**Kick-off: indoor pet camera that pans and tilts**

Our customer is a pet-goods brand that sells through online marketplaces. It wants a camera that finds a cat or dog, turns to follow it and films it, worked from a phone over Wi-Fi and Bluetooth. Plan for 30,000 a year. It is a middle-priced product: the marketplaces squeeze the price each season and returns are charged to us, so it must be cheap to build again and again, and hard to break.

The look is the brand's mascot, a small astronaut in a helmet.

**Picture**
- An overview of the room, and a sharp close view of the pet
- Pan of at least 300°; tilt from 20° down to 30° up; 25°/s or faster on both
- It films in a dark room too, over the same travel

**Size and supply**
- At most 130 mm high, turning within a 120 mm circle, at most 500 g
- 5 V from a USB-C charger of 3 A; the camera draws at most 5.2 W, charging apart
- Two hours' use away from the charger
- The owner can change the battery with an ordinary screwdriver

**Life with pets**
- Dry rooms with hair and dust
- A cat rubs against it: no toppling at 1.5 N sideways, 85 mm above the table
- A hand leans on top with 50 N, up to 30 mm off centre, without damage
- No moving part presses on a paw with more than 2 N

**Dock and carrier (already tooled)**
- A round seat for a foot of 79.5 mm
- Two charging pins, 19.2 mm apart, on a line 29.8 mm behind the foot's centre
- A tapered key, 30.4 mm from the centre and 35° to the right of straight ahead, seen from the front. It needs a pocket with its long side across the radius, 12 by 5.4 mm at the mouth, narrowing to 6 by 3.6 mm at 3.4 mm deep.

Processes and suppliers are open.

---

**What the pets and the dock decide**

The motion loads are tiny and the abuse loads are not. Turning about 340 g at a radius of some 35 mm up to 30°/s in 0.1 s takes 0.00042 kg m² × 5.2 rad/s² = 0.002 N m. A hand of 50 N at 30 mm off centre makes 1.5 N m, some 700 times as much. So I choose the motors for speed and gentleness, and the structure for hands and cats. The dock fixes the foot at 79.5 mm.

**One view or two**

A single wide lens with digital zoom is cheapest. To match a 12 mm lens, a 3.6 mm lens must be enlarged 3.3 times, which leaves one pixel in eleven. I take two fixed M12 lenses side by side, 3.6 and 12 mm, each with its own sensor. Both pass daylight and 940 nm, so no filter has to move for the night lamps.

They sit in a ball of 75.4 mm, which makes the astronaut's head. A smoked visor over it gives the helmet. The visor is fixed to the two arms that carry the head, so the head turns under it and a leaning hand presses on the arms, not on the tilt drive.

A night lamp under the lenses dips into the cone's socket: it is half hidden at 14° down and fully from about 20°. One above them goes under the visor's rim as the head looks up. So there is one of each, on two copies of one small board. The controller lights the upper one when the head looks more than 5° down, and otherwise the lower one.

**Where the battery goes**

The cell, an 18500, is 18.5 mm across. In the foot it would lower the weight, but the foot cannot grow sideways. With the rest unchanged, the camera becomes 114 + 18.5 = 133 mm high, over the limit, while the space round the underside of the ball stays empty. So the cell and the power board go into a cone that turns with the head. The foot keeps the USB-C socket, dock contacts, slide switch and fuse, and one five-wire lead crosses the pan joint. For 300° of travel I need no slip ring: the lead goes up a hollow spindle into a loop, and stops at ±175° protect it.

The tilt axis lies 8 mm ahead of the pan axis, which shortens the lip of the cone in front of the lenses. The turning parts still stay within a circle of about 103 mm.

**Pan drive**

A motor on the pan axis would block the lead. I stand it behind the spindle, shaft down, and gear it 26 to 52 teeth, module 0.5, on 19.5 mm centres. The motor is a common 5 V geared stepper with 0.025 N m and 60°/s at its shaft. At 2:1 and 90 % efficiency the joint gets 0.045 N m and 30°/s. A ratio of 3:1 would give 20°/s, too slow.

One plain brass bush carries the body on the spindle's shoulder, which has a radius of 8.65 mm. A second one, set apart from it, would take the room above the spindle, where the lead turns off into its loop. Instead an acetal ring lies on the foot's rim, 0.4 mm below the chassis. Under a leaning hand the body rocks on the shoulder's edge and lands on the ring at a radius of about 39.4 mm, after 0.4 / (39.4 − 8.65) = 0.013 rad, or 0.75°. The ring then takes 50 × (30 − 8.65) / (39.4 − 8.65) = 35 N and the bush 15 N.

A 6802 ball bearing would turn more lightly, but it allows 0.17° at most, too little for a gap between moulded parts. The bush has 0.4 mm of room under the circlip, whose lugs reach out to 10.75 mm, and so can rock 0.4 / (8.65 + 10.75) = 0.021 rad, or 1.2°. The turning weight lies about 3.3 mm off the axis, inside the shoulder, so the body sits back flat. Under 340 g the bush drags with about 0.3 × 3.3 N × 0.008 m = 0.008 N m, which the pan motor must still overcome at the lower current that paws ask for.

**Tilt drive**

A motor in the cone would need a belt up an arm whose disc is only 3.9 mm thick. I put the same stepper inside the head, with its shaft keyed into the left arm at 1:1. If the head's 140 g or so lies even 10 mm off the axis, it asks for 0.014 N m, and the bushes add about 0.003 N m; the motor has 0.025. Two acetal bushes carry the head. The slot for the shaft is upright and leaves it free to float, so the motor's own bearing sees no weight.

**A heavy foot**

At 450 g, with the weight about 2.5 mm off the axis and the grip's edge at 37.2 mm, the camera tips at 4.4 × 34.7 / 85 = 1.8 N. An ABS foot would save about 75 g and bring that just under the 1.5 N asked for. So the foot is die-cast zinc, which also gives the stop and the spindle a stiff floor.

**Materials and processes**

At 30,000 a year moulding tools pay back, and one moulding can do the work of several pieces.
- Cone, chassis, head shells, base ring, visor rim, ear caps, face ring and bezel: ABS. The bezel is chrome plated, the base ring and visor rim painted. The face plate and the lenses' trim rings are aluminium.
- Arms: PC-ABS, as the visor, the head and the hand all hang on them. Visor: smoked PC.
- Spindle with its gear, thrust ring and tilt bushes: acetal. Pinion: nylon, to run against the acetal. Pan bush: brass, turned from tube.
- Lens carrier: PBT with 30 % glass, drilled and tapped in one jig so that both lenses stay parallel.
- Motor bracket, bearing retainer and speaker clamp: stamped galvanised steel.
- Heat spreader: die-cast aluminium with four upright fins behind the 1.2 W video processor. Air enters behind the base ring and leaves under the ball; the head has its own slots.

The pan bush's seat is moulded slightly loose and grips with six crush ribs, so it needs no machining. Steppers, circlip, cell, speaker, lenses, sockets and magnets are bought.

**Leads and order of assembly**

A six-wire harness runs from the power board up the right arm and through its hollow spigot. That spigot and its bush are slit, so the harness is laid in with its plugs on.

The head is built first: trim, lenses and boards in the front shell, speaker and tilt motor in the rear shell, then four screws. The arms push into its sides, and head and arms drop into the cone and are screwed from below. The chassis is loaded with bush, spindle, motor, cell and power board, and closes the cone with four screws. Foot and cover share three screws into the spindle. Visor and ear caps come last.

For a new battery the owner takes out those three screws, unplugs the supply lead, lifts off the foot and takes out four more. As the chassis comes down, the head's harness is unplugged, and the cell peels off its foam pad. The rubber grip ring stays on.

**Check against the brief**

- Height: met, 114.3 mm. Turning circle: met, about 103 mm.
- Mass: about 450 g, met by estimate; to be weighed.
- Pan: met, 350°. Tilt: met, 26° down and 34° up. The visor shades the wide lens's top corners only in the last 2°.
- Speed: 30°/s on both axes, met at full current; at the lower current for paws, to be tested.
- Two views: both lenses are there, but the close view is not sharp at every distance. The 12 mm F2.0 lens is glued at one focus: set to 3 m, it blurs a point at 1.5 m to 12² / 2 × (1/1500 − 1/3000) = 0.024 mm, several pixels of a usual sensor. It needs a focus drive, as a smaller aperture would cost light that the dark room needs.
- Dark room: one lamp is clear over the whole travel, but its reach isn't shown: the light of 0.15 A through a black pipe of 5.6 × 1.2 mm has to be worked out for both lenses. The lower lamp is clear as far as 10° down. The upper lamp's window lies 35.4 mm from the tilt axis, 42° above the line of sight, and the front of the visor's rim leans 16° forward, 20.2 mm ahead of the axis. At 5° down the window is 35.4 × cos(42° − 5° + 16°) = 21 mm ahead, measured the same way, so it is clear of the rim, and further down it moves further out. Only one lamp is lit at a time, so the peak draw stays the same. The light sensor sits by the lower lamp, so beyond 10° down the controller judges the light by the picture. Stray light in the lenses has to be tested.
- Supply: 5.2 W plus 2.5 W for charging is well within 15 W. The 5.2 W peak is an estimate, right at the limit; to be tested. If all loads on the 5 V rail coincided, they would take 1.27 A × 5 V = 6.4 W, so the controller must keep their peaks apart.
- Two hours: at an estimated average draw of 2.3 W, 7.4 Wh / 2.3 W × 0.85 = 2.7 h; to be tested.
- Hair and dust: to be tested. Foam rings seal the lenses, but the air slots have no filter.
- Battery change: seven cross-head screws. The harness lets the chassis down only about 20 mm before it must be unplugged, so this is to be tested with owners.
- Toppling: 1.8 N by estimate; to be tested.
- Leaning hand: met at the pan joint by estimate, as the body lands on the ring at 0.75° and the bush has room for 1.2°; to be tested on the visor, the arms, the ring and the bush.
- Paw: missed near the axes by estimate; to be tested. By the motors' rated torque, at the edge of the head's face, 27 mm off either axis, tilt presses with 0.025 / 0.027 = 0.9 N and pan with 0.045 / 0.027 = 1.7 N. Nearer the axis the force rises: pan passes 2 N inside 22.5 mm, tilt inside 12.5 mm. So both motors need less current, set by the shortest lever at which a paw can be caught, and the head must be balanced closely: 10 mm off, it needs 0.017 N m, which is 2 N at 8.5 mm. Whether both then still turn without losing steps has to be tested. The model below still has the full motor torque, which must be put right before it is released.
- Dock: met; foot, contacts and pocket follow the given sizes.
- Finding and following the pet, Wi-Fi and Bluetooth: open. The model has a 2.4 GHz antenna but names no radio or software; both must be chosen before release.
- Cost: not costed.

Other weak spots: there are no encoders, so a pet that pushes the head round makes the camera lose count until it homes on its magnets. Gear backlash of 0.2 mm at a 13 mm radius is 0.9° of pan play, and the pan bush's 0.1 mm can add 0.4°. Only its weight holds the body flat on the bush: a forward nudge at the tilt axis, 61 mm above the shoulder, rocks it and the picture by 0.75° from 3.3 × (8.65 − 3.3) / 61 = 0.3 N. The tilt shaft can rock about 1.4° each way in its slot, though an unbalanced head rests on one side. The processor's temperature is still to be tested.

design.py (build123d, millimetres) builds the pieces and their assembly, and ends with product, the parts list, where each made piece names the folder of its shop programs. Its other words: bodies: what moves as one, the first standing still; joins: how the copies of a body hold; joints: a tree, each at 0 in the pose drawn; stops: copies that meet at the end of a range; couples: gears, screws, belts and cables; cables: drawn only; order: each copy with the way it comes from, and how far; show: about six seconds of the product at work; yearly: how many are made in a year; spec: the ratings, loads, sizes and flows of such a product; drives: what moves each axis; tools: tool points with their payload. Part 1 of 3:

FILE: design.py
"""Pan-and-tilt AI pet camera: a two-lens ball head under a visor, on a cone that turns over a fixed foot."""

import functools
import math

from build123d import *


# ---- Axes
HEAD_Y, HEAD_Z = -8, 70.7  # the ball's centre, ahead of the pan axis
PAN_RANGE, TILT_RANGE = (-175, 175), (-26, 34)

# ---- Mouldings and screws
WALL, RIB, DRAFT, CAST_DRAFT = 2, 1.2, 0.6, 2.6
LEAN, CAST_LEAN = (math.tan(math.radians(a)) for a in (DRAFT, CAST_DRAFT))
BOSS, PILOT, CLEAR, SINK = 4.4, 1.6, 2.3, 4.4  # for 2 mm thread-forming screws: boss, pilot, clearance hole, counterbore
SMALL_BOSS, SMALL_PILOT, SMALL_CLEAR = 3.8, 1.35, 2  # for 1.7 mm screws
BIG_BOSS, BIG_PILOT, BIG_CLEAR, BIG_SINK = 5.2, 2.1, 2.9, 5.5  # for 2.6 mm screws
DOWEL, BOARD_PIN, BOARD_HOLE = 2, 1.2, 1.25  # moulded locating pins, and the holes for them in the small boards
MAGNET_D, MAGNET_H, MAGNET_BOSS = 3, 1, 4.8
FAR = 150  # reach of a cut that goes right through

# ---- Foot
FOOT_R, FOOT_Z, FOOT_TOP, FOOT_TAPER = 39.75, 0.6, 9.7, 0.25
SOLE_R, SOLE_T, FLOOR_T, CHANNEL_H = 37.35, 1.6, 2.4, 1.2  # the cover under the foot, the floor over it, and the lead's channel between them
FLOOR_Z = FOOT_Z + SOLE_T
FLOOR_TOP, CHANNEL_TOP = FLOOR_Z + FLOOR_T, FLOOR_Z + CHANNEL_H
GRIP_IN, GRIP_OUT, GRIP_T = 34, 37.2, 1
KEY_R, KEY_ANGLE, KEY_MOUTH, KEY_END, KEY_DEPTH = 30.4, 305, (12, 5.4), (6, 3.6), 3.4  # the pocket that the dock's key finds, so that the contacts meet its pins
LEAD_ANGLE, LEAD_WAY, LEAD_RISE, PLUG_WAY = 45, 4.8, -1.5, (8.4, 3)  # the supply lead's heading, its width with room, and the slot that its plug passes
SPINDLE_SCREW_R, SPINDLE_ANGLES, SPINDLE_DOWEL_R = 5.5, (75, 180, 285), 10  # angles from the lead
STOP_IN, STOP_OUT, STOP_TOP, STOP_LOW, STOP_ROOT = 32, 35.6, 11, 9.3, 8.2  # the pan stop
STOP_SPAN = 180 - PAN_RANGE[1]
PAN_HOME = (0, -29.5)  # magnet and Hall switch
USB_W, USB_H, USB_L, USB_MOUTH = 8.94, 3.2, 6.8, 39.35  # USB Type-C receptacle
INLET_Z, INLET_T, INLET_IN, INLET_R, INLET_ENDS = 6.3, 1, 27.2, 37.2, (34, 146)  # inlet board, parts downward
INLET_TONGUE, INLET_TIP = 11.4, 38.2
INLET_SCREWS, CONTACTS = [(-14.5, 30.3), (14.5, 30.3)], [(-9.6, 29.8), (9.6, 29.8)]
GATE_PAD = (5.6, 1.4)  # a flat at the top of the foot's wall, where the gate is trimmed off
WINDOW_IN, WINDOW_OUT, CURB_IN, INLET_PLUG_R = 28, 36.8, 26.9, 33.9  # openings in the floor for its parts and the plug
SWITCH_R, SWITCH_ANGLE, SWITCH_BODY, SWITCH_LEVER, SWITCH_TRAVEL = 31.5, 46, (9, 3.6, 3.5), (1.5, 1.5, 2), 2  # on the inlet board
CONTACT_HEAD, CONTACT_SHANK, CONTACT_TAIL = 4, 2.5, 1.5
LEAD_Y, LEAD_BLOCK, LEAD_SLOT, LEAD_SET, LEAD_D = 10, (7.4, 3, 2.8), (4.6, 0.9), FLOOR_T, 0.8  # clamp of the supply lead, its height when squeezed, and a wire
THRUST_IN, THRUST_T, THRUST_SPIGOT = 36.3, 1.4, 1.2  # the deck lands on it when it is rocked or leant on

# ---- Pan drive
MODULE, GEAR_TEETH, PINION_TEETH, BACKLASH = 0.5, 52, 26, 0.2
PAN_RATIO, CENTRES = GEAR_TEETH / PINION_TEETH, MODULE * (GEAR_TEETH + PINION_TEETH) / 2
GEAR_Z, GEAR_TOP, GEAR_WEB, GEAR_RIM, PINION_Z, PINION_HUB = FLOOR_TOP, 8.2, 1.8, 11.3, 5, 8
BEARING_IN, BEARING_OUT, BEARING_H, BEARING_Z, BEARING_STEP = 15, 24, 5, 9.3, 17.9  # plain bush; the step sets the spindle's shoulder under it
BEARING_BORE, BEARING_PLAY = 15.1, 0.4  # the bush's bore, and its room under the circlip: the body can rock 1.2 degrees
BEARING_TOP = BEARING_Z + BEARING_H
GROOVE_D, GROOVE_W, CLIP_T, SPINDLE_TOP, SPINDLE_BORE = 14.3, 1.1, 1, 16.6, 10.6  # circlip groove to DIN 471
HUB_R, HUB_LIP, SEAT_Z, SEAT_PLAY, SEAT_RIBS = 14, 11.3, 16, 0.05, 6  # the bush's seat is moulded this loose a side, and crush ribs grip the bush
RETAINER_T, RETAINER_R, RETAINER_ANGLE = 0.8, 18.5, 135
PAN_MOTOR_TURN = 25  # about its shaft, so that the lead cover clears the cone

# ---- Geared stepper, 24BYJ type
CAN_D, CAN_H, CAN_OFFSET, LUG_PITCH, LUG_W, LUG_T, LUG_HOLE = 24, 19, 7, 31, 7, 0.8, 2.7
NOSE_D, NOSE_H, SHAFT_D, SHAFT_L, SHAFT_FLATS, FLATS_L, COVER_W, COVER_OUT = 8, 1.5, 5, 10, 3, 6, 11, 16
MOTOR_TORQUE, MOTOR_SPEED, MESH_EFFICIENCY = 0.025, 60, 0.9  # N m and degrees a second at its shaft
CRUSH, CRUSH_R = 0.1, 0.4  # height and radius of the crush ribs in the pinion and the bush's seat

# ---- Chassis
DECK_Z, CHASSIS_R, CHASSIS_TOP = 11.5, 44.4, 14.9
DECK_TOP = DECK_Z + WALL
WELLS = [(-15, -31, 28), (20, -28, 28), (-11, 31.5, 43), (31, 14, 39)]  # x, y and top of the four screw wells
WELL_D, NOSE_BOSS, DECK_RIB_TOP = 8.2, 13, 15.5
VENT_R, VENT_W, VENT_SPAN, VENT_ANGLES = 41.2, 1.5, 16, range(15, 360, 30)  # air inlets in the deck, behind the base ring
LEAD_POST = (4, -17)  # under the power board, for the second clamp of the supply lead
CELL_X, CELL_Z, CELL_D, CELL_L, SADDLE_Y, SADDLE_TOP = -22, 23.9, 18.5, 52, 17, 21
CELL_PAD = (8, 24, 1.5)
POWER_Z, POWER_T, POWER_R, POWER_LEFT, POWER_STEP, POWER_REAR = 23, 1.2, 39, -10.2, (15, -4.5), 14.5
POWER_SCREWS = [(-6.5, -19), (8.5, -34), (22.5, 11)]
BUTTON_AT, BUTTON_Z, BUTTON_HOLE = (36.4, 4), POWER_Z + POWER_T + 0.6, 1.4  # the pairing and reset button, worked with a pin through the cone

# ---- Base ring and cone
RING_R, RING_TOP_R, RING_Z, RING_TOP = 46.75, 46.35, 9.2, 16.7
RING_WALL, RING_LEDGE, RING_LIP_IN, RING_LIP_H = 1.7, 15.2, 41.9, 1.3
CONE_R, CONE_ANGLE, CONE_EDGE = 45.3, 12, 0.8
SLOPE = ((-46, 37.5), (-6, 46.1), (46, 63.5))  # y, z of the cone's curved top
GAP = 0.8  # round the ball
SCOOP_R, SCOOP_OFFSET, SCOOP_ANGLE = 37.2, 2.25, 60  # eases the front of the socket, where the bezel dips into it
OUTLET_Y, OUTLET_L, OUTLET_PITCH, OUTLETS = 13, 10, 4, 5  # air outlets in the socket, under the ball
GROMMET_X, GROMMET_HOLE, HARNESS_D, PLUG_SLOT = 33.3, 5, 1.8, (9.8, 3.6)  # the slot passes the plug of the harness

# ---- Head: x to the right, y up and z forward from the ball's centre
BALL_R, FLAT, FLAT_EDGE, FACE = 37.7, 31.8, 0.8, 25
SOCKET_R = BALL_R + GAP
TONGUE_T, TONGUE_H = 0.95, 1.5
TRUNNION_D, TRUNNION_RING, TRUNNION_WALL, TRUNNION_X = 13.15, 16.8, 3, 27.5
PEG_IN, PEG_OUT, PEG_W, PEG_X, PEG_STOP = 10, 12.5, 5, 34.2, 2.4  # tilt stop
HEAD_SCREWS, HEAD_WELL = [(x, y) for x in (-12, 12) for y in (-27.8, 27.8)], 7.2
SLOT_L, SLOT_W, SLOT_PITCH, SOUND_SLOTS = 16, 1.5, 4.2, range(-2, 3)  # rows in the back of the head
AIR_W, AIR_SLOTS = 2.4, ((0, 21, 26.6), (1, 15.6, 26.2), (2, 14.2, 25), (3, 13.4, 23), (4, 0.9, 13.4), (5, 0.9, 14.4))  # vents round them: row, and from x to x
SPEAKER_D, SPEAKER_H, SPEAKER_OPEN, SPEAKER_RIM, SPEAKER_SEAT = 28, 5, 24, 1.1, -28.6
GASKET_T, GASKET_SET, CLAMP_T, CLAMP_R = 1, 0.7, 0.8, 17.6
SPEAKER_Z = SPEAKER_SEAT + GASKET_SET
CLAMP_Z, CLAMP_SCREWS = SPEAKER_Z + SPEAKER_RIM, [(-CLAMP_R, 0), (CLAMP_R, 0)]
TELE_X, WIDE_X, PINHOLE_X, PINHOLE_D = -9.5, 12.5, 21.5, 1
BEZEL_R, BEZEL_FRONT_R, BEZEL_IN, BEZEL_TOP, TAB_W = 28, 26.8, 24.7, 27.4, 13.3
BEZEL_TEETH, BEZEL_GAP, FLUTE_D = 80, 6, 1.35  # the pitch of 80, with six flutes left out at the tab
HOOK_W, HOOK_T, HOOK_Z, BARB, HOOK_PLAY, HOOK_ANGLES = 4, 1, 16.5, 0.6, 0.2, (45, 135, 225, 315)
RING_FACE, DASHES, DASH_IN, DASH_SPAN = 26.3, 12, 23.1, 16
COLLAR_R, COLLAR_TOP, PLATE_R, PLATE_T = 13.1, 27.3, 19, 0.4
FACE_PINS = [(7, -13), (7, 13)]
TELE_TRIM, WIDE_TRIM = (22.8, 21.2, 2.7), (11.3, 9.7, 3.2)  # outside, bore, length
TELE_HOOD, WIDE_HOOD, GLASS_T = (14.6, 1.8), (7.6, 2.3), 0.7  # bore, length
LENS_THREAD, LENS_PITCH, LENS_HEAD, LENS_NOSE, LENS_BACK, FOCUS = 12, 0.5, 14, 7, 13, 0.5  # M12 x 0.5 board lenses, and their travel each way
MIC_X, MIC_D, MIC_H, BOOT_D, BOOT_LIP = 22, 4, 1.5, 6, 1
MIC_FRONT = BEZEL_TOP - 1
LIGHT_Y, LIGHT_PIPE = -23.8, (5.6, 1.2)  # the black window under the lenses reaches back to a night lamp, the status lamp and the light sensor; its copy above them, to a second night lamp
CARRIER_R, CARRIER_FRONT, CARRIER_BACK, BARREL_D = 22.5, 20.8, 18.8, 15.6
CARRIER_SCREWS, CARRIER_PINS = [(0, -18), (0, 18)], [(-15.5, 12.5), (15.5, -12.5)]
TELE_DUST, WIDE_DUST, DUST_T = 20, 15, 3.2
SENSOR_FRONT, SENSOR_BOARD, SENSOR_PITCH, SENSOR_PIN = 10, (19, 26, 1), 20, 6.9
LAMP_T, LAMP_STEM, LAMP_BAR, LAMP_PINS = 1, (6, -15.2), (8.8, -21.8, -27), [(x, CARRIER_SCREWS[0][1]) for x in (-4.2, 4.2)]  # lamp board: half widths and edges
LAMP_Z = CARRIER_BACK - LAMP_T
MAIN_FRONT, MAIN_T, MAIN_R, MAIN_HALF, MAIN_END = 4.4, 1.2, 33.5, 29, 30.5
MAIN_BACK = MAIN_FRONT - MAIN_T
MAIN_SCREWS, LEAD_NOTCH = [(x, y) for x in (-9, 9) for y in (-19, 19)], (24.5, -22.5)
SOC_AT, SOC_W, SOC_H, PAD_T, PAD_SET, STANDOFF = (6, 0), 9, 0.9, 1, 0.7, 3.5
SPREADER, SPREADER_X, SPREADER_PIN, SPREADER_PINS = (22, 46, 2), 6.2, 1.5, [(5.2, y) for _, y in MAIN_SCREWS[2:]]
FINS, FIN_T, FIN_H, FIN_L, FIN_SHORT = 4, 2.4, 15, 42, 30  # upright, so that air rises between them; one stops short of the screws
SHELF_AT, SHELF_Z, SHELF_W = (22, 2), -12.6, 8.6  # on the heat spreader, for the harness's second grommet
SPREADER_FRONT = MAIN_BACK - STANDOFF
SPREADER_Z = SPREADER_FRONT - SPREADER[2]
TILT_MOTOR_X, BRACKET_T, BRACKET_BACK, BRACKET_FRONT, BRACKET_HALF, BRACKET_FOOT, BRACKET_TOE = -25, 1.5, -13.6, -2.5, 20, 7, -13.5
COLLAR_H = 1.1  # of the bracket's tapped holes
BRACKET_SCREWS = [(-17.2, y * (BRACKET_HALF - BRACKET_FOOT / 2)) for y in (-1, 1)]
ANTENNA, ANTENNA_Z = (6, 16, 0.3), 12.6
TILT_HALL, TILT_HOME = (26.6, -14), 32  # the home switch on the main board, and the tilt at which it meets its magnet

# ---- Arms: y up and z outward from the ball's centre
ARM_IN, ARM_OUT, ARM_R, ARM_CROWN, ARM_EDGE = FLAT + GAP, 36.5, 19.7, 13, 1
LEG_W, LEG_OUT, LEG_ROUND, NECK_BLEND = 13.6, 36.3, 5, 3
ARM_WALL, LEG_END, LEG_IN, LEG_BLOCK, CHANNEL_W, LEG_SCREW_X, LEG_SCREW_Y = 1.5, -33, 26.5, 5.5, 5, 30.5, 4.6
SPIGOT_D, SPIGOT_BORE, SPIGOT_FLAT, BUSH_D, FLANGE_D, FLANGE_T, FLANGE_X = 10, 7, 4.5, 12.9, 16.6, 0.8, 32.1
LEG_CHAMFER, HARNESS_SLIT, SHAFT_FLOAT = 0.7, 2.2, 0.4  # the bushes carry the head: the tilt motor's shaft floats so far up and down, and further along
POCKET_Z, POCKET_WALL = HEAD_Z + LEG_END, 1.6

# ---- Visor and ears: z through the middle of the visor
VISOR_R, VISOR_IN, VISOR_LEAN, VISOR_SPAN, VISOR_EDGE = 43.6, 41.8, 26, 42, 15.9  # the span of its rear half
RIM_R, RIM_IN, RIM_EDGE, RIM_ROUND = 44.3, 42.5, 20.2, 1.1
LIP_IN, LIP_EDGE, LIP_ROOT, LIP_HALF, BOND = 40.7, 13.6, 17.1, 34, 0.1
HUB_IN, HUB_FLOOR, HUB_SEAT, HUB_RECESS, HUB_SCREW, STUD_D, STUD_TOP = 36.7, 38.8, 40.9, 14.3, 11, 4, 37.3
EAR_R, EAR_OUT, EAR_ROUND, EAR_DOME = 15.2, 47.15, 2.3, 0.45
EAR_HOOK_R, EAR_BARB, EAR_NECK, EAR_RELEASE = 10.2, 0.6, -1.1, (2, 1.4)
EAR_HOOKS = [(side, width, HUB_IN - HUB_SEAT - side * EAR_HOOK_R * LEAN - 0.05) for side, width in ((1, 8), (-1, 7))]  # upper and lower; each catch follows the visor's draft

# ---- Sockets: kind, ways, x, y and turn on their boards
POWER_SOCKETS = {"J1": ("EZmate", 5, 18.2, 1.5, 270), "J2": ("PH", 5, -3.2, -8.4, 180), "J3": ("PicoBlade", 5, 28, 4.8, 0), "J4": ("PicoBlade", 6, -1.5, -35, 0)}
MAIN_SOCKETS = {"J1": ("PicoBlade", 6, -21.5, 13.5, 90), "J2": ("PicoBlade", 5, -20.5, -6.5, 90), "J3": ("PicoBlade", 7, -19.6, -18.4, 90),
                "J4": ("FFC", 12, 0, 27.3, 180), "J5": ("FFC", 12, 0, -27.3, 0), "J6": ("U.FL", 1, 25, 12.5, 0), "J7": ("PicoBlade", 2, 15.5, -15.5, 90)}
SENSOR_SOCKET, LAMP_SOCKET = ("FFC", 12, -3.5, 0, 90), ("EZmate", 5, 0, -24, 180)

LEAD = Rot(0, 0, LEAD_ANGLE - 90)  # the supply lead leaves the spindle along this frame's y
HEAD = Location((0, HEAD_Y, HEAD_Z), (90, 0, 0))
VISOR = Location((0, HEAD_Y, HEAD_Z), (-VISOR_LEAN, 0, 0))
ARM = {side: Location(Plane((0, HEAD_Y, HEAD_Z), x_dir=(0, side, 0), z_dir=(side, 0, 0))) for side in (-1, 1)}
PAN_MOTOR = Location((0, CENTRES, SEAT_Z), (0, 0, PAN_MOTOR_TURN - 90)) * Rot(180, 0, 0)
TILT_MOTOR = Location(Plane((TILT_MOTOR_X, 0, 0), x_dir=(0, 1, 0), z_dir=(-1, 0, 0))) * Rot(0, 0, 180)
LUGS = [(x * LUG_PITCH / 2, -CAN_OFFSET) for x in (-1, 1)]
PAN_LUGS = [tuple((PAN_MOTOR * Pos(x, y)).position)[:2] for x, y in LUGS]
LEG_SCREWS = [(x * LEG_SCREW_X, HEAD_Y + y * LEG_SCREW_Y) for x in (-1, 1) for y in (-1, 1)]
CUT, KEEP = Mode.SUBTRACT, Mode.INTERSECT


def polar(r, angle, about=(0, 0)):
    return about[0] + r * math.cos(math.radians(angle)), about[1] + r * math.sin(math.radians(angle))


RETAINER_SCREWS = [polar(RETAINER_R, RETAINER_ANGLE + a) for a in (0, 180)]
SPINDLE_SCREWS = [polar(SPINDLE_SCREW_R, LEAD_ANGLE + a) for a in SPINDLE_ANGLES]
SPINDLE_DOWELS = [polar(SPINDLE_DOWEL_R, LEAD_ANGLE + a) for a in (-90, 90)]
INLET_SOCKET = ("EZmate", 5, *polar(INLET_PLUG_R, 180 - LEAD_ANGLE), 90 - LEAD_ANGLE)
SWITCH_AT = polar(SWITCH_R, SWITCH_ANGLE)
TILT_MAGNET = tuple((Rot(0, 0, -TILT_HOME) * Pos(-MAIN_BACK + 0.5, TILT_HALL[1])).position)[:2]


# ---- Sketches and features that many pieces share
def outline(*points, on=Plane.XZ):
    """A flat face through points (a, b) or (a, b, radius); on XZ it is the half section of a round piece."""
    face = Face(Wire.make_polygon([c[:2] for c in points]))
    for a, b, radius in (c for c in points if len(c) == 3):
        face = face.fillet_2d(radius, [face.vertices().sort_by_distance((a, b, 0))[0]])
    return on * face


def corners(sketch):
    """The vertices at which a sketch's outline turns."""
    ways = lambda v: [e.tangent_at(Vector(v)) for e in sketch.edges() if v in e.vertices()]
    return [v for v in sketch.vertices() if len(t := ways(v)) == 2 and t[0].cross(t[1]).length > 0.05]


def post(x, y, root, tip, d, lean=LEAN):
    """A drafted pin, boss or hole along z, d across at its root."""
    base, length = Plane((x, y, root), z_dir=(0, 0, tip - root)), abs(tip - root)
    return Solid.make_cone(d / 2, d / 2 - length * lean, length, base) if lean else Solid.make_cylinder(d / 2, length, base)


def bore(x, y, root, tip, d):
    """A short hole or seat without draft."""
    return post(x, y, root, tip, d, 0)


def locating_pin(x, y, root, tip, d):
    """A short straight pin with a pointed end."""
    neck = tip - math.copysign(0.3, tip - root)
    return Pos(x, y) * Solid.revolve(outline((0, root), (d / 2, root), (d / 2, neck), (d / 2 - 0.2, tip), (0, tip)), 360, Axis.Z)


def pilot(x, y, mouth, end, d=PILOT):
    """The drafted hole for a thread-forming screw, with its lead-in; it is d across at 3 deep."""
    way, depth = math.copysign(1, end - mouth), abs(end - mouth)
    r = lambda at: d / 2 + (3 - at) * LEAN
    return Pos(x, y, mouth) * Solid.revolve(outline((0, 0), (r(0.3) + 0.3, 0), (r(0.3), 0.3 * way), (r(depth), depth * way), (0, depth * way)), 360, Axis.Z)


def rib(x, y, root, tip, length, width, turn=0, lean=LEAN):
    """A drafted rib or slot along z, length by width at its root."""
    less = 2 * abs(tip - root) * lean
    ends = [Pos(x, y, z) * Rot(0, 0, turn) * Wire.make_rect(length - d, width - d) for z, d in ((root, 0), (tip, less))]
    return Solid.make_loft(ends, ruled=True)


def sector(inner, outer, middle, span, z0, z1):
    """A piece of a ring about z."""
    return Rot(0, 0, middle - span / 2) * Solid.revolve(outline((inner, z0), (outer, z0), (outer, z1), (inner, z1)), span, Axis.Z)


def wedge(inner, start, end):
    """All that lies beyond a radius, between two angles."""
    return outline((0, 0), polar(FAR, start), polar(FAR, end), on=Plane.XY) - Face(Wire.make_circle(inner))


def along_x(d, x0, x1, y=0, z=0):
    return Solid.make_cylinder(d / 2, abs(x1 - x0), Plane((min(x0, x1), y, z), z_dir=(1, 0, 0)))


def globe(r):
    return Solid.make_sphere(r, angle1=-90, angle2=90)


def gear_outline(teeth):
    """Involute teeth of 20 degrees, the first on the x axis."""
    pitch = MODULE * teeth / 2
    base, tip, root = pitch * math.cos(math.radians(20)), pitch + MODULE, pitch - 1.25 * MODULE
    involute = lambda r: math.degrees(math.tan(a := math.acos(min(base / r, 1))) - a)
    half = lambda r: 90 / teeth - math.degrees(BACKLASH / 4 / pitch) + involute(pitch) - involute(r)
    start, edges = max(base, root), []
    for k in range(teeth):
        a = 360 * k / teeth
        for side in (-1, 1):
            edges.append(Edge.make_three_point_arc(*(polar(r, a + side * half(r)) for r in (start, pitch, tip))))
            if start > root:
                edges.append(Edge.make_line(*(polar(r, a + side * half(start)) for r in (root, start))))
        edges.append(Edge.make_three_point_arc(*(polar(tip, a + side * half(tip)) for side in (-1, 0, 1))))
        edges.append(Edge.make_three_point_arc(*(polar(root, a + b) for b in (half(start), 180 / teeth, 360 / teeth - half(start)))))
    return Face(Wire.combine(edges)[0])


def flats_outline(z, hole=False):
    """The stepper's shaft across its two flats; the hole for it has two crush ribs on each."""
    with BuildSketch(Plane.XY.offset(z)) as flats:
        Circle(SHAFT_D / 2 - 0.02 * hole)
        Rectangle(2 * SHAFT_D, SHAFT_FLATS + 0.1 * hole, mode=KEEP)
        if hole:
            with GridLocations(SHAFT_D / 2, SHAFT_FLATS + 2 * (CRUSH_R - CRUSH), 2, 2):
                Circle(CRUSH_R, mode=CUT)
    return flats.sketch


def seat_ribs(r, root, tip, way):
    """Crush ribs along a bearing seat of radius r, standing outward (1) or inward (-1), each with a pointed lead-in."""
    neck, centre = tip - math.copysign(1.2, tip - root), r + way * (CRUSH - CRUSH_R)
    one = Solid.revolve(outline((0, root), (CRUSH_R, root), (CRUSH_R, neck), (CRUSH_R / 2, tip), (0, tip)), 360, Axis.Z)
    return [Pos(*polar(centre, 360 * k / SEAT_RIBS)) * one for k in range(SEAT_RIBS)]


def funnel(root, tip, wide, narrow, corner=0.8):
    """A round-cornered block that tapers along z from one length and width to another."""
    ends = [outline(*((i * l / 2, j * w / 2, corner) for i, j in ((1, 1), (-1, 1), (-1, -1), (1, -1))), on=Plane.XY.offset(z)).outer_wire() for z, (l, w) in ((root, wide), (tip, narrow))]
    return Solid.make_loft(ends, ruled=True)


def flat_ring(inner, outer, t):
    with BuildPart() as ring:
        with BuildSketch():
            Circle(outer / 2)
            Circle(inner / 2, mode=CUT)
        extrude(amount=t)
    return ring.part


def eared_ring(inner, outer, reach, t):
    """A stamped ring with a screw ear at each side."""
    with BuildPart() as ring:
        with BuildSketch() as flat:
            Circle(outer / 2)
            SlotCenterToCenter(2 * reach, 6.2)
            fillet([v for v in flat.vertices() if 1 < abs(v.X) < reach - 1 and abs(v.Y) > 1], 1.5)
            Circle(inner / 2, mode=CUT)
            with Locations((-reach, 0), (reach, 0)):
                Circle(CLEAR / 2, mode=CUT)
        extrude(amount=t)
    return ring.part


# ---- The foot
KEY = Location((*polar(KEY_R, KEY_ANGLE), 0), (0, 0, KEY_ANGLE - 90))
KEY_HUMP = (KEY_MOUTH[0] + 0.4, KEY_MOUTH[1] + 1.8)


def foot_notches():
    """The stepped notch for the USB-C socket and its board."""
    return [rib(0, FOOT_R - 1.5, FOOT_TOP, z - 0.2, width + 0.4 + 2 * (FOOT_TOP - z) * CAST_LEAN, 5, lean=CAST_LEAN) for z, width in ((INLET_Z - USB_H, USB_W), (INLET_Z, INLET_TONGUE))]


def make_foot():
    """It carries the spindle, the stop and the sockets. Its floor parts the gears above from the supply lead below."""
    low, inner, recess = FOOT_R - FOOT_TAPER, FOOT_R - WALL, SPINDLE_SCREW_R + SINK / 2 + RIB + 0.2
    with BuildPart() as foot:
        revolve(outline((0, CHANNEL_TOP), (recess, CHANNEL_TOP), (recess + 0.1, FLOOR_Z), (low - WALL, FLOOR_Z), (low - WALL + 0.1, FOOT_Z), (low, FOOT_Z, 1), (FOOT_R, FOOT_TOP),
                        (inner + 0.3, FOOT_TOP), (inner, FOOT_TOP - 0.3), (low - WALL, FLOOR_TOP, 0.5), (0, FLOOR_TOP)), Axis.Z)
        with BuildSketch(Plane.XY.offset(FLOOR_Z)) as windows:
            Circle(WINDOW_OUT)
            add(wedge(WINDOW_IN, INLET_ENDS[0] - 1, INLET_ENDS[1] + 1), mode=KEEP)
            with Locations(*INLET_SCREWS):
                Rectangle(SMALL_BOSS + 0.8, FAR, mode=CUT)
            fillet(corners(windows), 0.8)
            with Locations(KEY):
                RectangleRounded(KEY_HUMP[0] + 0.3, KEY_HUMP[1] + 0.3, 0.9)
            with Locations(LEAD * Pos(0, LEAD_Y)):
                RectangleRounded(LEAD_BLOCK[0] + 0.1, LEAD_BLOCK[1] + 0.1, 0.5)
            with Locations(LEAD * Pos(0, LEAD_RISE)):
                SlotOverall(*PLUG_WAY)
            with Locations(*SPINDLE_SCREWS):
                Circle(CLEAR / 2)
        extrude(amount=FLOOR_T, mode=CUT)
        add(LEAD * rib(0, WINDOW_IN / 2 + 2, FLOOR_Z, CHANNEL_TOP, LEAD_WAY + 0.4, WINDOW_IN - 2, lean=CAST_LEAN), mode=CUT)
        add(LEAD * rib(0, WINDOW_IN, FLOOR_Z, FLOOR_TOP - 0.2, LEAD_WAY + 0.4, 2.2, lean=CAST_LEAN), mode=CUT)  # where the lead rises to its plug
        add(rib(FOOT_R - 0.5, 0, FOOT_TOP, FOOT_TOP - GATE_PAD[1], 1, GATE_PAD[0]))
        add(sector(CURB_IN, WINDOW_IN, LEAD_ANGLE, 20, FLOOR_TOP, INLET_Z - 0.2))  # keeps the wires from the pinion
        add([post(x, y, FLOOR_TOP, GEAR_Z + GEAR_WEB + 0.4, DOWEL + 0.1, CAST_LEAN) for x, y in SPINDLE_DOWELS])
        add([post(x, y, FLOOR_TOP, INLET_Z, SMALL_BOSS + 0.4, CAST_LEAN) for x, y in INLET_SCREWS])
        add([pilot(x, y, INLET_Z, FLOOR_Z, SMALL_PILOT + 0.1) for x, y in INLET_SCREWS], mode=CUT)
        add(post(*PAN_HOME, FLOOR_TOP, STOP_TOP, MAGNET_BOSS + 0.2, CAST_LEAN / 2))
        add(rib(0, -(STOP_IN + inner) / 2, FLOOR_TOP, STOP_ROOT, inner - STOP_IN + 3, 3.8, 90, CAST_LEAN))  # ties the stop to boss and wall
        add(sector(STOP_IN, STOP_OUT, -90, STOP_SPAN, STOP_ROOT, STOP_TOP))
        add(bore(*PAN_HOME, STOP_TOP, STOP_TOP - MAGNET_H, MAGNET_D + 0.15), mode=CUT)
        add(foot_notches(), mode=CUT)
    return foot.part


def key_pocket(more=0):
    """The tapered pocket for the dock's key, which turns the foot the last few degrees."""
    return KEY * funnel(FOOT_Z, FOOT_Z + KEY_DEPTH + more, *([v + 2 * more for v in size] for size in (KEY_MOUTH, KEY_END)))


def make_foot_cover():
    """It closes the foot over the lead and the inlet board, under the heads of the spindle's screws."""
    with BuildPart() as cover:
        revolve(outline((0, FOOT_Z), (GRIP_IN - 0.2, FOOT_Z), (GRIP_IN - 0.2, GRIP_T), (SOLE_R, GRIP_T), (SOLE_R, FLOOR_Z - 0.3), (SOLE_R - 0.3, FLOOR_Z), (0, FLOOR_Z)), Axis.Z)
        add([post(x, y, FLOOR_Z, CHANNEL_TOP, SINK + 2 * RIB) for x, y in SPINDLE_SCREWS])
        add(LEAD * rib(0, SPINDLE_SCREW_R + LEAD_RISE - 1, CHANNEL_TOP, FLOOR_Z, LEAD_WAY, 2 * SPINDLE_SCREW_R), mode=CUT)
        add([bore(x, y, 0, z, d) for x, y in SPINDLE_SCREWS for z, d in ((FLOOR_Z, SINK - 0.3), (CHANNEL_TOP, CLEAR))], mode=CUT)
        add([bore(x, y, 0, FLOOR_Z, CONTACT_HEAD + 0.4) for x, y in CONTACTS], mode=CUT)
        with BuildSketch():
            with Locations((-SWITCH_AT[0], SWITCH_AT[1])):
                RectangleRounded(SWITCH_TRAVEL + 6, 3.6, 1, 90 - SWITCH_ANGLE)  # room for a fingernail at the switch
        extrude(amount=FLOOR_Z, mode=CUT)
        add(KEY * funnel(FLOOR_Z, FOOT_Z + KEY_DEPTH + RIB, KEY_HUMP, [v + 1.8 for v in KEY_END]))
        add(key_pocket(), mode=CUT)
    return cover.part


def make_grip_ring():
    return flat_ring(2 * GRIP_IN, 2 * GRIP_OUT, GRIP_T)


def make_dock_contact():
    seat, top = INLET_Z - FOOT_Z, INLET_Z - FOOT_Z + INLET_T + 0.5
    with BuildPart() as contact:
        revolve(outline((0, 0), (CONTACT_HEAD / 2, 0, 0.3), (CONTACT_HEAD / 2, 1), (CONTACT_SHANK / 2, 1), (CONTACT_SHANK / 2, seat), (CONTACT_TAIL / 2, seat), (CONTACT_TAIL / 2, top, 0.3), (0, top)), Axis.Z)
    return contact.part


def make_cable_clamp():
    """A rubber bridge over the supply lead; one is squeezed between the pan gear and the foot's cover, the other under the power board."""
    length, width, height = LEAD_BLOCK
    with BuildPart() as clamp:
        with BuildSketch():
            RectangleRounded(length, width, 0.5)
        extrude(amount=height)
        with BuildSketch(Plane.XZ):
            RectangleRounded(LEAD_SLOT[0], 2 * LEAD_SLOT[1], 0.4)
        extrude(amount=width, both=True, mode=CUT)
    return clamp.part


def make_thrust_ring():
    fit = FOOT_R - WALL - 0.1
    with BuildPart() as ring:
        revolve(outline((THRUST_IN, -THRUST_SPIGOT), (fit - 0.3, -THRUST_SPIGOT), (fit, 0.3 - THRUST_SPIGOT), (fit, 0), (FOOT_R, 0), (FOOT_R, THRUST_T, 0.3), (THRUST_IN, THRUST_T, 0.3)), Axis.Z)
        add(sector(INLET_TIP + 0.5, FOOT_R - 0.1, 90, 16.8, 0, INLET_Z + INLET_T - FOOT_TOP + 0.1))  # key, which closes the notch over the socket
        add(sector(fit - 0.3, INLET_TIP + 0.6, 90, 16.8, 0, 0.3 - THRUST_SPIGOT))
    return ring.part


def spindle_bore():
    """The cable's way up the spindle, between three screw bosses."""
    with BuildPart() as way:
        add(post(0, 0, GEAR_Z, SPINDLE_TOP, SPINDLE_BORE))
        add([post(x, y, SPINDLE_TOP, GEAR_Z, 4.2) for x, y in SPINDLE_SCREWS], mode=CUT)
    return way.part


def make_spindle():
    r, shoulder, groove_top = BEARING_IN / 2 - SEAT_PLAY, BEARING_STEP / 2 - 0.3, BEARING_TOP + GROOVE_W
    root, web = r + BEARING_H * LEAN, GEAR_Z + GEAR_WEB
    with BuildPart() as spindle:
        extrude(Pos(0, 0, GEAR_Z) * gear_outline(GEAR_TEETH), GEAR_TOP - GEAR_Z, dir=(0, 0, 1))
        revolve(outline((r, web), (GEAR_RIM - 0.05, web), (GEAR_RIM, GEAR_TOP), (r, GEAR_TOP)), Axis.Z, mode=CUT)
        revolve(outline((0, web), (shoulder + 0.05, web), (shoulder, BEARING_Z), (root, BEARING_Z), (r, BEARING_TOP), (GROOVE_D / 2, BEARING_TOP), (GROOVE_D / 2, groove_top), (r, groove_top),
                        (r - 0.01, SPINDLE_TOP - 0.4), (r - 0.4, SPINDLE_TOP), (0, SPINDLE_TOP)), Axis.Z)
        add(spindle_bore(), mode=CUT)
        add([pilot(x, y, GEAR_Z, BEARING_TOP - 0.5) for x, y in SPINDLE_SCREWS], mode=CUT)
        add([bore(x, y, GEAR_Z, web, DOWEL + 0.2) for x, y in SPINDLE_DOWELS], mode=CUT)
    return spindle.part


# ---- The turning body
def make_pinion():
    teeth, shaft_end = GEAR_TOP - PINION_Z, SEAT_Z - SHAFT_L - PINION_Z
    top = shaft_end + FLATS_L
    with BuildPart() as pinion:
        extrude(Rot(0, 0, 180 / PINION_TEETH - 90) * gear_outline(PINION_TEETH), teeth, dir=(0, 0, 1))
        add(post(0, 0, teeth, top, PINION_HUB))
        extrude(flats_outline(0, hole=True), top, mode=CUT)  # pressed on the flats, up to their shoulder
        add(rib(0, 0, top, top - 0.9, 2 * SHAFT_D, SHAFT_FLATS + 0.8, lean=0.6) & post(0, 0, top, top - 0.9, SHAFT_D + 0.5, 0.6), mode=CUT)  # lead-in
    return pinion.part


def chassis_wells():
    """The counterbores of the four screws that hold the cone."""
    return [post(x, y, DECK_Z, z - WALL, BIG_SINK + 2 * (z - DECK_TOP) * LEAN) for x, y, z in WELLS]


def make_chassis():
    seat, mouth = BEARING_OUT / 2 + SEAT_PLAY, BEARING_OUT / 2 + 0.45
    with BuildPart() as chassis:
        revolve(outline((0, DECK_Z), (CHASSIS_R, DECK_Z), (CHASSIS_R - 0.05, CHASSIS_TOP - 0.3), (CHASSIS_R - 0.35, CHASSIS_TOP), (CHASSIS_R - 1.5, CHASSIS_TOP), (CHASSIS_R - 1.6, DECK_TOP), (0, DECK_TOP)), Axis.Z)
        add([post(0, 0, DECK_Z, z, 2 * HUB_R) for z in (BEARING_Z, SEAT_Z)])
        add([post(x, y, DECK_Z, z, BOSS) for x, y in RETAINER_SCREWS for z in (BEARING_Z, SEAT_Z)])
        add([post(0, CENTRES, DECK_TOP, SEAT_Z, NOSE_BOSS), *(post(x, y, DECK_TOP, SEAT_Z, BIG_BOSS) for x, y in PAN_LUGS)])
        add([rib(*polar((HUB_R + VENT_R) / 2 - 1, a := math.degrees(math.atan2(y, x))), DECK_TOP, DECK_RIB_TOP, VENT_R - HUB_R, RIB, a) for x, y, _ in WELLS])
        add(rib(*LEAD_POST, DECK_TOP, POWER_Z - LEAD_SET, LEAD_BLOCK[0] + 0.4, WALL + 0.4))
        add(sector(STOP_IN, STOP_OUT, 90, STOP_SPAN, STOP_LOW, DECK_Z))
        # cradle of the cell
        add([rib(CELL_X, y, DECK_TOP, SADDLE_TOP, CELL_D + 2, 1.6) for y in (-SADDLE_Y, SADDLE_Y)])
        add(Solid.make_cylinder(CELL_D / 2 + 0.1, CELL_L, Plane((CELL_X, -CELL_L / 2, CELL_Z), z_dir=(0, 1, 0))), mode=CUT)
        add([rib(CELL_X - 2, y * (CELL_L / 2 + 1.4), DECK_TOP, SADDLE_TOP, 7, 1.6) for y in (-1, 1)])
        # posts of the power board, and wells for the screws into the cone
        add([post(x, y, DECK_TOP, POWER_Z, BOSS + 0.2) for x, y in POWER_SCREWS])
        add([post(x, y, DECK_TOP, z, WELL_D + 2 * (z - DECK_TOP) * LEAN - 0.2) for x, y, z in WELLS])
        add(chassis_wells(), mode=CUT)
        add([bore(x, y, z - WALL, z, BIG_CLEAR) for x, y, z in WELLS], mode=CUT)
        # seat for the pan bush, and holes
        revolve(outline((0, BEARING_Z), (mouth, BEARING_Z), (seat + BEARING_H * LEAN, BEARING_Z + 0.35), (seat, BEARING_TOP), (HUB_LIP, BEARING_TOP), (HUB_LIP, SEAT_Z), (0, SEAT_Z)), Axis.Z, mode=CUT)
        add(seat_ribs(seat, BEARING_TOP, BEARING_Z + 0.4, -1))
        add([bore(0, CENTRES, DECK_Z, DECK_TOP, PINION_HUB + 1.4), bore(0, CENTRES, DECK_TOP, SEAT_Z, NOSE_D + 0.15)], mode=CUT)  # the motor's nose sets the mesh
        add([sector(VENT_R - VENT_W / 2, VENT_R + VENT_W / 2, a, VENT_SPAN, DECK_Z, DECK_TOP) for a in VENT_ANGLES], mode=CUT)
        add([pilot(x, y, BEARING_Z, SEAT_Z - 1) for x, y in RETAINER_SCREWS], mode=CUT)
        add([pilot(x, y, SEAT_Z, DECK_Z) for x, y in PAN_LUGS], mode=CUT)
        add([pilot(x, y, POWER_Z, DECK_TOP) for x, y in POWER_SCREWS], mode=CUT)
    return chassis.part


def make_pan_bush():
    """Pressed into the chassis, it lies loosely on the spindle's shoulder, so that the deck can rock down onto the thrust ring."""
    r, out, recess, top = BEARING_BORE / 2, BEARING_OUT / 2, HUB_LIP - 0.1, BEARING_H - BEARING_PLAY
    with BuildPart() as bush:
        revolve(outline((r, 0), (out - 0.3, 0), (out, 0.3), (out, BEARING_H - 0.3), (out - 0.3, BEARING_H), (recess, BEARING_H), (recess, top), (r, top)), Axis.Z)
    return bush.part


def make_bearing_retainer():
    return eared_ring(2 * HUB_LIP, 2 * HUB_R, RETAINER_R, RETAINER_T)


def soft_pad(length, width, t):
    with BuildPart() as pad:
        with BuildSketch():
            RectangleRounded(length, width, 1)
        extrude(amount=t)
    return pad.part


def make_cell_pad():
    return soft_pad(*CELL_PAD)


def make_base_ring():
    lip = RING_LIP_IN + 1.05
    with BuildPart() as ring:
        revolve(outline((RING_R, RING_Z, 0.5), (RING_TOP_R, RING_TOP, 0.6), (lip, RING_TOP), (lip - 0.1, RING_TOP + RING_LIP_H), (RING_LIP_IN, RING_TOP + RING_LIP_H), (RING_LIP_IN, RING_LEDGE),
                        (RING_TOP_R - RING_WALL, RING_LEDGE, 0.3), (RING_R - RING_WALL, RING_Z, 0.3)), Axis.Z)
    return ring.part


@functools.cache
def cone_body(inset):
    """The cone as a solid, inset from its skin: the slanted top, less the ball's socket."""
    slant, low, top = math.radians(CONE_ANGLE), RING_TOP - inset, SLOPE[-1][1] + 2
    radius = lambda z: CONE_R - inset / math.cos(slant) - (z - RING_TOP) * math.tan(slant)
    slope = [(y, z - inset) for y, z in SLOPE]
    scoop = polar(SCOOP_OFFSET, 180 + SCOOP_ANGLE, (HEAD_Y, HEAD_Z))
    with BuildPart() as cone:
        revolve(outline((0, low), (radius(low), low), (radius(top), top), (0, top), on=Plane.YZ), Axis.Z)
        with BuildSketch(Plane.YZ):
            with BuildLine():
                ThreePointArc(*slope)
                Polyline(slope[-1], (slope[-1][0], FAR), (slope[0][0], FAR), slope[0])
            make_face()
        extrude(amount=FAR, both=True, mode=CUT)
        if not inset:
            fillet([e for e in cone.edges() if e.bounding_box().min.Z > SLOPE[0][1]], CONE_EDGE)
        add(Pos(0, HEAD_Y, HEAD_Z) * Rot(0, 0, 90) * globe(SOCKET_R + inset), mode=CUT)
        add(Pos(0, *scoop) * Rot(0, 0, 90) * globe(SCOOP_R + inset), mode=CUT)
    return cone.part


def leg_section(more=0, inner=LEG_IN):
    """An arm's leg, seen from above: across it, and outward from the ball's centre."""
    half, out = LEG_W / 2 + more, LEG_OUT + more
    root = half + (LEG_OUT - LEG_IN) * LEAN
    return outline((-root, inner - more), (root, inner - more), (half, out, LEG_ROUND + more), (-half, out, LEG_ROUND + more))


def leg_pockets():
    """The cone's pockets for the two legs."""
    ends = [(Pos(0, v) * leg_section(more)).outer_wire() for v, more in ((LEG_END, 0.1), (LEG_END + 15, 0.1 + 15 * LEAN))]
    return [place * Solid.make_loft(ends, ruled=True) for place in ARM.values()]


def make_cone():
    low = POCKET_Z - POCKET_WALL
    with BuildPart() as inside:
        add([rib(x * (LEG_IN + 8 - POCKET_WALL), HEAD_Y, HEAD_Z, low, 17, LEG_W + 2 * POCKET_WALL + 1.2) for x in (-1, 1)])
        add([post(x, y, z + 22, z, BIG_BOSS + 0.4) for x, y, z in WELLS])
        add([rib(CELL_X + 1, y, HEAD_Z - 22, CELL_Z + CELL_D / 2 + 0.5, 8, 1.5) for y in (-21, 9)])  # keep the cell in its cradle
        add(cone_body(WALL / 2), mode=KEEP)
    with BuildPart() as cone:
        add(cone_body(0))
        add(cone_body(WALL), mode=CUT)
        add(inside.part)
        add(leg_pockets(), mode=CUT)
        add([bore(x, y, low, POCKET_Z, CLEAR) for x, y in LEG_SCREWS], mode=CUT)
        with BuildSketch(Plane((0, HEAD_Y, low))):  # way of the head harness: a slot for its plug, and a seat for its grommet
            with Locations(((LEG_IN + LEG_OUT) / 2, 0)):
                RectangleRounded(*PLUG_SLOT, 0.5)
            with Locations((GROMMET_X, 0)):
                Circle(GROMMET_HOLE / 2)
        extrude(amount=POCKET_WALL, mode=CUT)
        add(along_x(BUTTON_HOLE, POWER_R, CONE_R, BUTTON_AT[1], BUTTON_Z), mode=CUT)
        with BuildSketch(Plane((0, OUTLET_Y, RING_TOP))):
            with GridLocations(OUTLET_PITCH, 1, OUTLETS, 1):
                SlotOverall(OUTLET_L, VENT_W, 90)
        extrude(amount=HEAD_Z, mode=CUT)
        add([pilot(x, y, z, z + (8.6 if y < 0 else 10.5), BIG_PILOT) for x, y, z in WELLS], mode=CUT)
    return cone.part


def make_harness_grommet():
    """It is split, goes round the harness, and grips it when it is pushed into its seat."""
    r, top = GROMMET_HOLE / 2 + 0.2, POCKET_WALL + 0.6
    with BuildPart() as grommet:
        revolve(outline((HARNESS_D / 2, -1), (r + 0.5, -1), (r + 0.5, 0), (r, 0), (r, top - 0.5), (r - 0.5, top), (HARNESS_D / 2, top)), Axis.Z)
        Box(FAR, 0.5, FAR, align=(Align.MIN, Align.CENTER, Align.CENTER), mode=CUT)
    return grommet.part


# ---- The arms
def arm_disc(inset):
    """The round top of an arm, inset from its skin."""
    r, top, low = ARM_R - inset, ARM_OUT - inset, ARM_IN - inset
    rim = r - 2 * inset  # the hollow ends where the crown comes down
    crown = ((r, low), (r - 0.1, ARM_IN + ARM_EDGE, 0.8), (ARM_CROWN, top, 8)) if not inset else ((rim, low), (rim, ARM_IN + 1), (ARM_CROWN, top))
    return Solid.revolve(outline((0, low), *crown, (0, top)), 360, Axis.Z)


def arm_hollow():
    """The room in an arm, open toward the head; it narrows to the cable's channel between the two screw blocks."""
    top, block = LEG_OUT - ARM_WALL - 0.15, LEG_END + LEG_BLOCK
    with BuildPart() as room:
        extrude(Pos(0, block) * leg_section(-ARM_WALL, LEG_IN - 3), -block - 8, dir=(0, 1, 0))
        add(rib(0, 0, LEG_IN - 2, ARM_OUT, FAR, -2 * block), mode=KEEP)
        add(arm_disc(ARM_WALL))
        add(rib(0, block, LEG_IN - 1.5, top, CHANNEL_W, 2 * LEG_BLOCK + 1))
    return room.part


def leg_holes():
    """The two screw holes in the end of a leg."""
    return [Plane.XZ.offset(-LEG_END) * pilot(x * LEG_SCREW_Y, LEG_SCREW_X, 0, -LEG_BLOCK - 0.3) for x in (-1, 1)]


@functools.cache
def arm_skin():
    """An arm as a solid: the leg, with a lead-in at its end, blends into the disc, and both clear the ball."""
    with BuildPart() as skin:
        extrude(Pos(0, LEG_END) * leg_section(), -LEG_END - 8, dir=(0, 1, 0))
        chamfer(skin.edges().group_by(Axis.Y)[0], LEG_CHAMFER)
        add([arm_disc(0), bore(0, 0, LEG_IN, ARM_IN, 2 * ARM_R)])
        in_neck = lambda p: abs(p.X) < LEG_W / 2 + 0.2 and -ARM_R < p.Y < 1 - ARM_CROWN
        fillet([e for e in skin.edges() if e.geom_type != GeomType.LINE and in_neck(e @ 0) and in_neck(e @ 1) and (e @ 0.5).Z > LEG_IN + 0.1], NECK_BLEND)
        add(globe(SOCKET_R) & bore(0, 0, 0, ARM_IN, FAR), mode=CUT)
    return skin.part


def arm(side):
    """What both arms share; side is -1 on the left and 1 on the right."""
    top, shoulder, up = ARM_OUT - ARM_WALL, FLANGE_X + FLANGE_T, 90 - side * VISOR_LEAN
    screws = [polar(HUB_SCREW, up + a) for a in (-90, 90)]
    with BuildPart() as part:
        add(arm_skin())
        add(arm_hollow(), mode=CUT)
        add([post(x, y, top + 0.5, z, STUD_D) for x, y in screws for z in (STUD_TOP, ARM_IN + 0.1)])  # the studs seat the visor
        add([pilot(x, y, STUD_TOP, ARM_IN, SMALL_PILOT) for x, y in screws], mode=CUT)
        add([rib(*polar(way * (EAR_HOOK_R - 0.45), up), ARM_OUT, top, 3, width + 0.6, up) for way, width, _ in EAR_HOOKS], mode=CUT)  # room for the ear's hooks
        for tilt, face in zip(TILT_RANGE, (-PEG_STOP / 2, PEG_W + PEG_STOP / 2)):
            add(Rot(0, 0, -side * tilt) * rib(side * face, (PEG_IN + PEG_OUT) / 2, top + 0.6, ARM_IN, PEG_STOP, PEG_OUT - PEG_IN + 1, lean=0))  # tilt stops
        revolve(outline((0, top), (0, TRUNNION_X), (SPIGOT_D / 2 - 0.3, TRUNNION_X), (SPIGOT_D / 2, TRUNNION_X + 0.3),
                        (SPIGOT_D / 2 + (shoulder - TRUNNION_X) * LEAN, shoulder), (BUSH_D / 2 - 0.6, shoulder), (BUSH_D / 2 - 0.5, top)), Axis.Z)
        add(rib(SPIGOT_FLAT + 1, 0, shoulder, TRUNNION_X, 2, SPIGOT_BORE, lean=-LEAN), mode=CUT)  # keeps the bush from turning
        add(leg_holes(), mode=CUT)
    return part.part


def make_drive_arm():
    """An upright slot takes the torque from the flats of the tilt motor's shaft, and none of the head's weight."""
    mouth = -TILT_MOTOR_X + SHAFT_L - FLATS_L + SHAFT_FLOAT
    with BuildPart() as slot:
        add([rib(0, 0, TRUNNION_X, mouth, FAR, FAR), rib(0, 0, mouth, ARM_OUT, SHAFT_FLATS + 0.1, FAR, lean=0)])
        add(rib(0, 0, mouth, mouth + 1, SHAFT_FLATS + 1.9, FAR, lean=1))  # lead-in
        add(post(0, 0, TRUNNION_X, ARM_OUT, SHAFT_D + 2 * SHAFT_FLOAT + 0.2), mode=KEEP)
    with BuildPart() as drive_arm:
        add(arm(-1))
        add(slot.part, mode=CUT)
    return drive_arm.part


def make_idle_arm():
    top = ARM_OUT - ARM_WALL
    with BuildPart() as idle_arm:
        add(arm(1))
        add([post(0, 0, TRUNNION_X, top, SPIGOT_BORE), rib(0, -SPIGOT_D / 2, TRUNNION_X, top, 3.4, 6)], mode=CUT)  # way of the head harness
        add(post(*TILT_MAGNET, ARM_OUT, ARM_IN, MAGNET_BOSS) & arm_disc(0))
        add(bore(*TILT_MAGNET, ARM_IN, ARM_IN + MAGNET_H, MAGNET_D + 0.05), mode=CUT)
    return idle_arm.part


def make_tilt_bush():
    """It is split, so that it sits on the spigot without play and the harness is laid into it sideways; its flange is shut in between the arm and the head."""
    r, length = SPIGOT_D / 2, FLANGE_X + FLANGE_T - TRUNNION_X
    with BuildPart() as bush:
        revolve(outline((r + 0.4, 0), (FLANGE_D / 2, 0), (FLANGE_D / 2, FLANGE_T), (BUSH_D / 2, FLANGE_T), (BUSH_D / 2, length - 0.3), (BUSH_D / 2 - 0.3, length), (r, length), (r + length * LEAN, 0.3)), Axis.Z)
        with Locations((SPIGOT_FLAT + 0.1, 0, 0.3)):
            Box(1, SPIGOT_D / 2, length - 0.3, align=(Align.MIN, Align.CENTER, Align.MIN))
        Box(HARNESS_SLIT, FAR, FAR, align=(Align.CENTER, Align.MIN, Align.CENTER), mode=CUT)
    return bush.part

# ---- The head
@functools.cache
def half_ball(side, inset):
    """The front (1) or rear (-1) half of the head as a solid, inset from its skin."""
    flat, end = FLAT - inset, FACE - inset if side > 0 else BALL_R + 1
    with BuildPart() as half:
        add(Rot(0, 0, 90) * globe(BALL_R - inset))
        extrude(outline((-flat, 0), (flat, 0), (flat - end * LEAN, side * end), (end * LEAN - flat, side * end)), FAR, both=True, mode=KEEP)
        if not inset:
            fillet([e for e in half.edges().filter_by(GeomType.CIRCLE) if abs(e.center().X) > FLAT - 1 and abs(e.center().Z) > 5], FLAT_EDGE)
    return half.part


def tongue_outline(t):
    """The lip that locates the two halves of the head, t thick from the inside of the wall."""
    with BuildSketch() as lip:
        Circle(BALL_R - WALL + t)
        Rectangle(2 * (FLAT - WALL + t), FAR, mode=KEEP)
    return lip.sketch


def head_shell(side):
    """A half shell with its halves of the two trunnion bores."""
    with BuildPart() as saddles:
        add([rib(x * FLAT, 0, side * FACE, 0, 2 * (TRUNNION_WALL + FACE * LEAN), TRUNNION_RING + 2 * FACE * LEAN) for x in (-1, 1)])
        add(half_ball(side, WALL / 2), mode=KEEP)
    with BuildPart() as shell:
        add(half_ball(side, 0))
        add(half_ball(side, WALL), mode=CUT)
        add(saddles.part)
        add(along_x(TRUNNION_D, -FAR, FAR), mode=CUT)
    return shell.part


def make_head_front():
    back = FACE - WALL
    with BuildPart() as inside:
        add([post(x, y, back, 0, BOSS + 0.2) for x, y in HEAD_SCREWS])
        add([rib(*polar(4, a := math.degrees(math.atan2(y, x)), (x, y)), back, 1, 6, RIB + 0.4, a) for x, y in HEAD_SCREWS])
        add(half_ball(1, WALL / 2), mode=KEEP)
    with BuildPart() as tongue:
        extrude(tongue_outline(TONGUE_T), -TONGUE_H)
        extrude(tongue_outline(0), -TONGUE_H, mode=CUT)
        Box(FAR, TRUNNION_RING + 1, FAR, mode=CUT)
    with BuildPart() as front:
        add([head_shell(1), inside.part, tongue.part])
        add([post(x, y, back, CARRIER_FRONT, BOSS) for x, y in CARRIER_SCREWS + CARRIER_PINS])
        add([post(x, y, CARRIER_FRONT, CARRIER_BACK, DOWEL) for x, y in CARRIER_PINS])
        add([rib(*polar(BEZEL_IN - 0.8, a), back, HOOK_Z, 1.4, HOOK_W + 1, a) for a in HOOK_ANGLES])  # ledges for the bezel's hooks
        add([rib(*polar(BEZEL_IN + 0.8, a), FACE, back - 1, 1.8, HOOK_W + 0.4, a, 0) for a in HOOK_ANGLES], mode=CUT)
        add([bore(x, 0, FACE, back, d) for x, d in ((TELE_X, TELE_HOOD[0] + 0.2), (WIDE_X, WIDE_HOOD[0] + 0.2), (MIC_X, BOOT_D))], mode=CUT)
        add([bore(x, y, FACE, back, DOWEL + 0.1) for x, y in FACE_PINS], mode=CUT)
        add([rib(0, way * LIGHT_Y, FACE, back, *(v + 0.1 for v in LIGHT_PIPE)) for way in (-1, 1)], mode=CUT)
        add([pilot(x, y, CARRIER_FRONT, FACE) for x, y in CARRIER_SCREWS], mode=CUT)
        add([pilot(x, y, 0, 8) for x, y in HEAD_SCREWS], mode=CUT)
    return front.part


def make_head_rear():
    with BuildPart() as inside:
        add([post(x, y, -BALL_R, 0, HEAD_WELL + 2 * BALL_R * LEAN) for x, y in HEAD_SCREWS])
        add([rib(*polar(4, a := math.degrees(math.atan2(y, x)), (x, y)), -BALL_R, -WALL, 6, WALL + 1, a) for x, y in HEAD_SCREWS])
        add([post(x, y, -BALL_R, BRACKET_BACK, BOSS + 0.6) for x, y in BRACKET_SCREWS])
        add([post(0, 0, -BALL_R, SPEAKER_SEAT, SPEAKER_D + 1), *(post(x, y, -BALL_R, CLAMP_Z, BOSS + 0.2) for x, y in CLAMP_SCREWS)])
        add([rib(*polar(SPEAKER_D / 2 + 0.9, a), -BALL_R, CLAMP_Z - 0.2, 1.6, 4, a) for a in (45, 135, 225, 315)])  # centre the speaker
        add(post(0, 0, SPEAKER_SEAT, -BALL_R, SPEAKER_OPEN + 1), mode=CUT)
        add(half_ball(-1, WALL / 2), mode=KEEP)
    with BuildPart() as rebate:
        extrude(tongue_outline(TONGUE_T + 0.1), -TONGUE_H - 0.2)
        Box(FAR, TRUNNION_RING + 0.4, FAR, mode=CUT)
    with BuildPart() as rear:
        add(head_shell(-1))
        add(rebate.part, mode=CUT)
        add(inside.part)
        add([rib(x * (PEG_X + FLAT - 0.8) / 2, (PEG_IN + PEG_OUT) / 2, 0, -PEG_W, PEG_X - FLAT + 0.8, PEG_OUT - PEG_IN) for x in (-1, 1)])  # run between the arms' stops
        add([post(x, y, -BALL_R, -WALL, SINK + 2 * BALL_R * LEAN) for x, y in HEAD_SCREWS], mode=CUT)  # wells of the screws that close the head
        add([bore(x, y, 0, -WALL, CLEAR) for x, y in HEAD_SCREWS], mode=CUT)
        add([pilot(x, y, BRACKET_BACK, BRACKET_BACK - 8) for x, y in BRACKET_SCREWS] + [pilot(x, y, CLAMP_Z, CLAMP_Z - 4.9) for x, y in CLAMP_SCREWS], mode=CUT)
        with BuildSketch(Plane.XY.offset(-BALL_R)):
            with Locations(*[(0, row * SLOT_PITCH) for row in SOUND_SLOTS]):
                SlotOverall(SLOT_L, SLOT_W)
            for row, near, far in AIR_SLOTS:
                with GridLocations(near + far, 2 * row * SLOT_PITCH, 2, 2 if row else 1):
                    SlotOverall(far - near, AIR_W)
        extrude(amount=16, mode=CUT)
    return rear.part


def make_speaker_clamp():
    return eared_ring(SPEAKER_OPEN + 0.4, SPEAKER_D + 1, CLAMP_R, CLAMP_T)


def make_speaker_gasket():
    return flat_ring(SPEAKER_OPEN - 2, SPEAKER_D, GASKET_T)


def tab_outline(more=0):
    """The bezel's tab, from round the wide lens out to the right."""
    with BuildSketch() as tab:
        with Locations((WIDE_X, 0)):
            Circle(TAB_W / 2 + more)
            Rectangle(BEZEL_R - WIDE_X, TAB_W + 2 * more, align=(Align.MIN, Align.CENTER))
    return tab.sketch


def hook(r, root, catch, barb, width=HOOK_W, neck=None):
    """A snap hook that hangs down from root, with its square barb on the face x = r; barb is negative if it points to the axis. Above a neck it is as thick as at the barb."""
    way, lead, t = math.copysign(1, barb), catch - 1.7, HOOK_T
    face = [(r + barb + way * (root - neck) * LEAN, root), (r + barb, neck), (r, neck)] if neck else [(r - way * (root - catch) * LEAN, root)]
    side = outline(*face, (r, catch), (r + barb, catch), (r + barb, catch - 0.65), (r - barb / 5, lead), (r - way * t, lead), (r - way * (t + (root - lead) * LEAN), root))
    return Solid.extrude(Pos(0, -width) * side, (0, 2 * width, 0)) & rib(r, 0, root, lead, 4 * t, width)
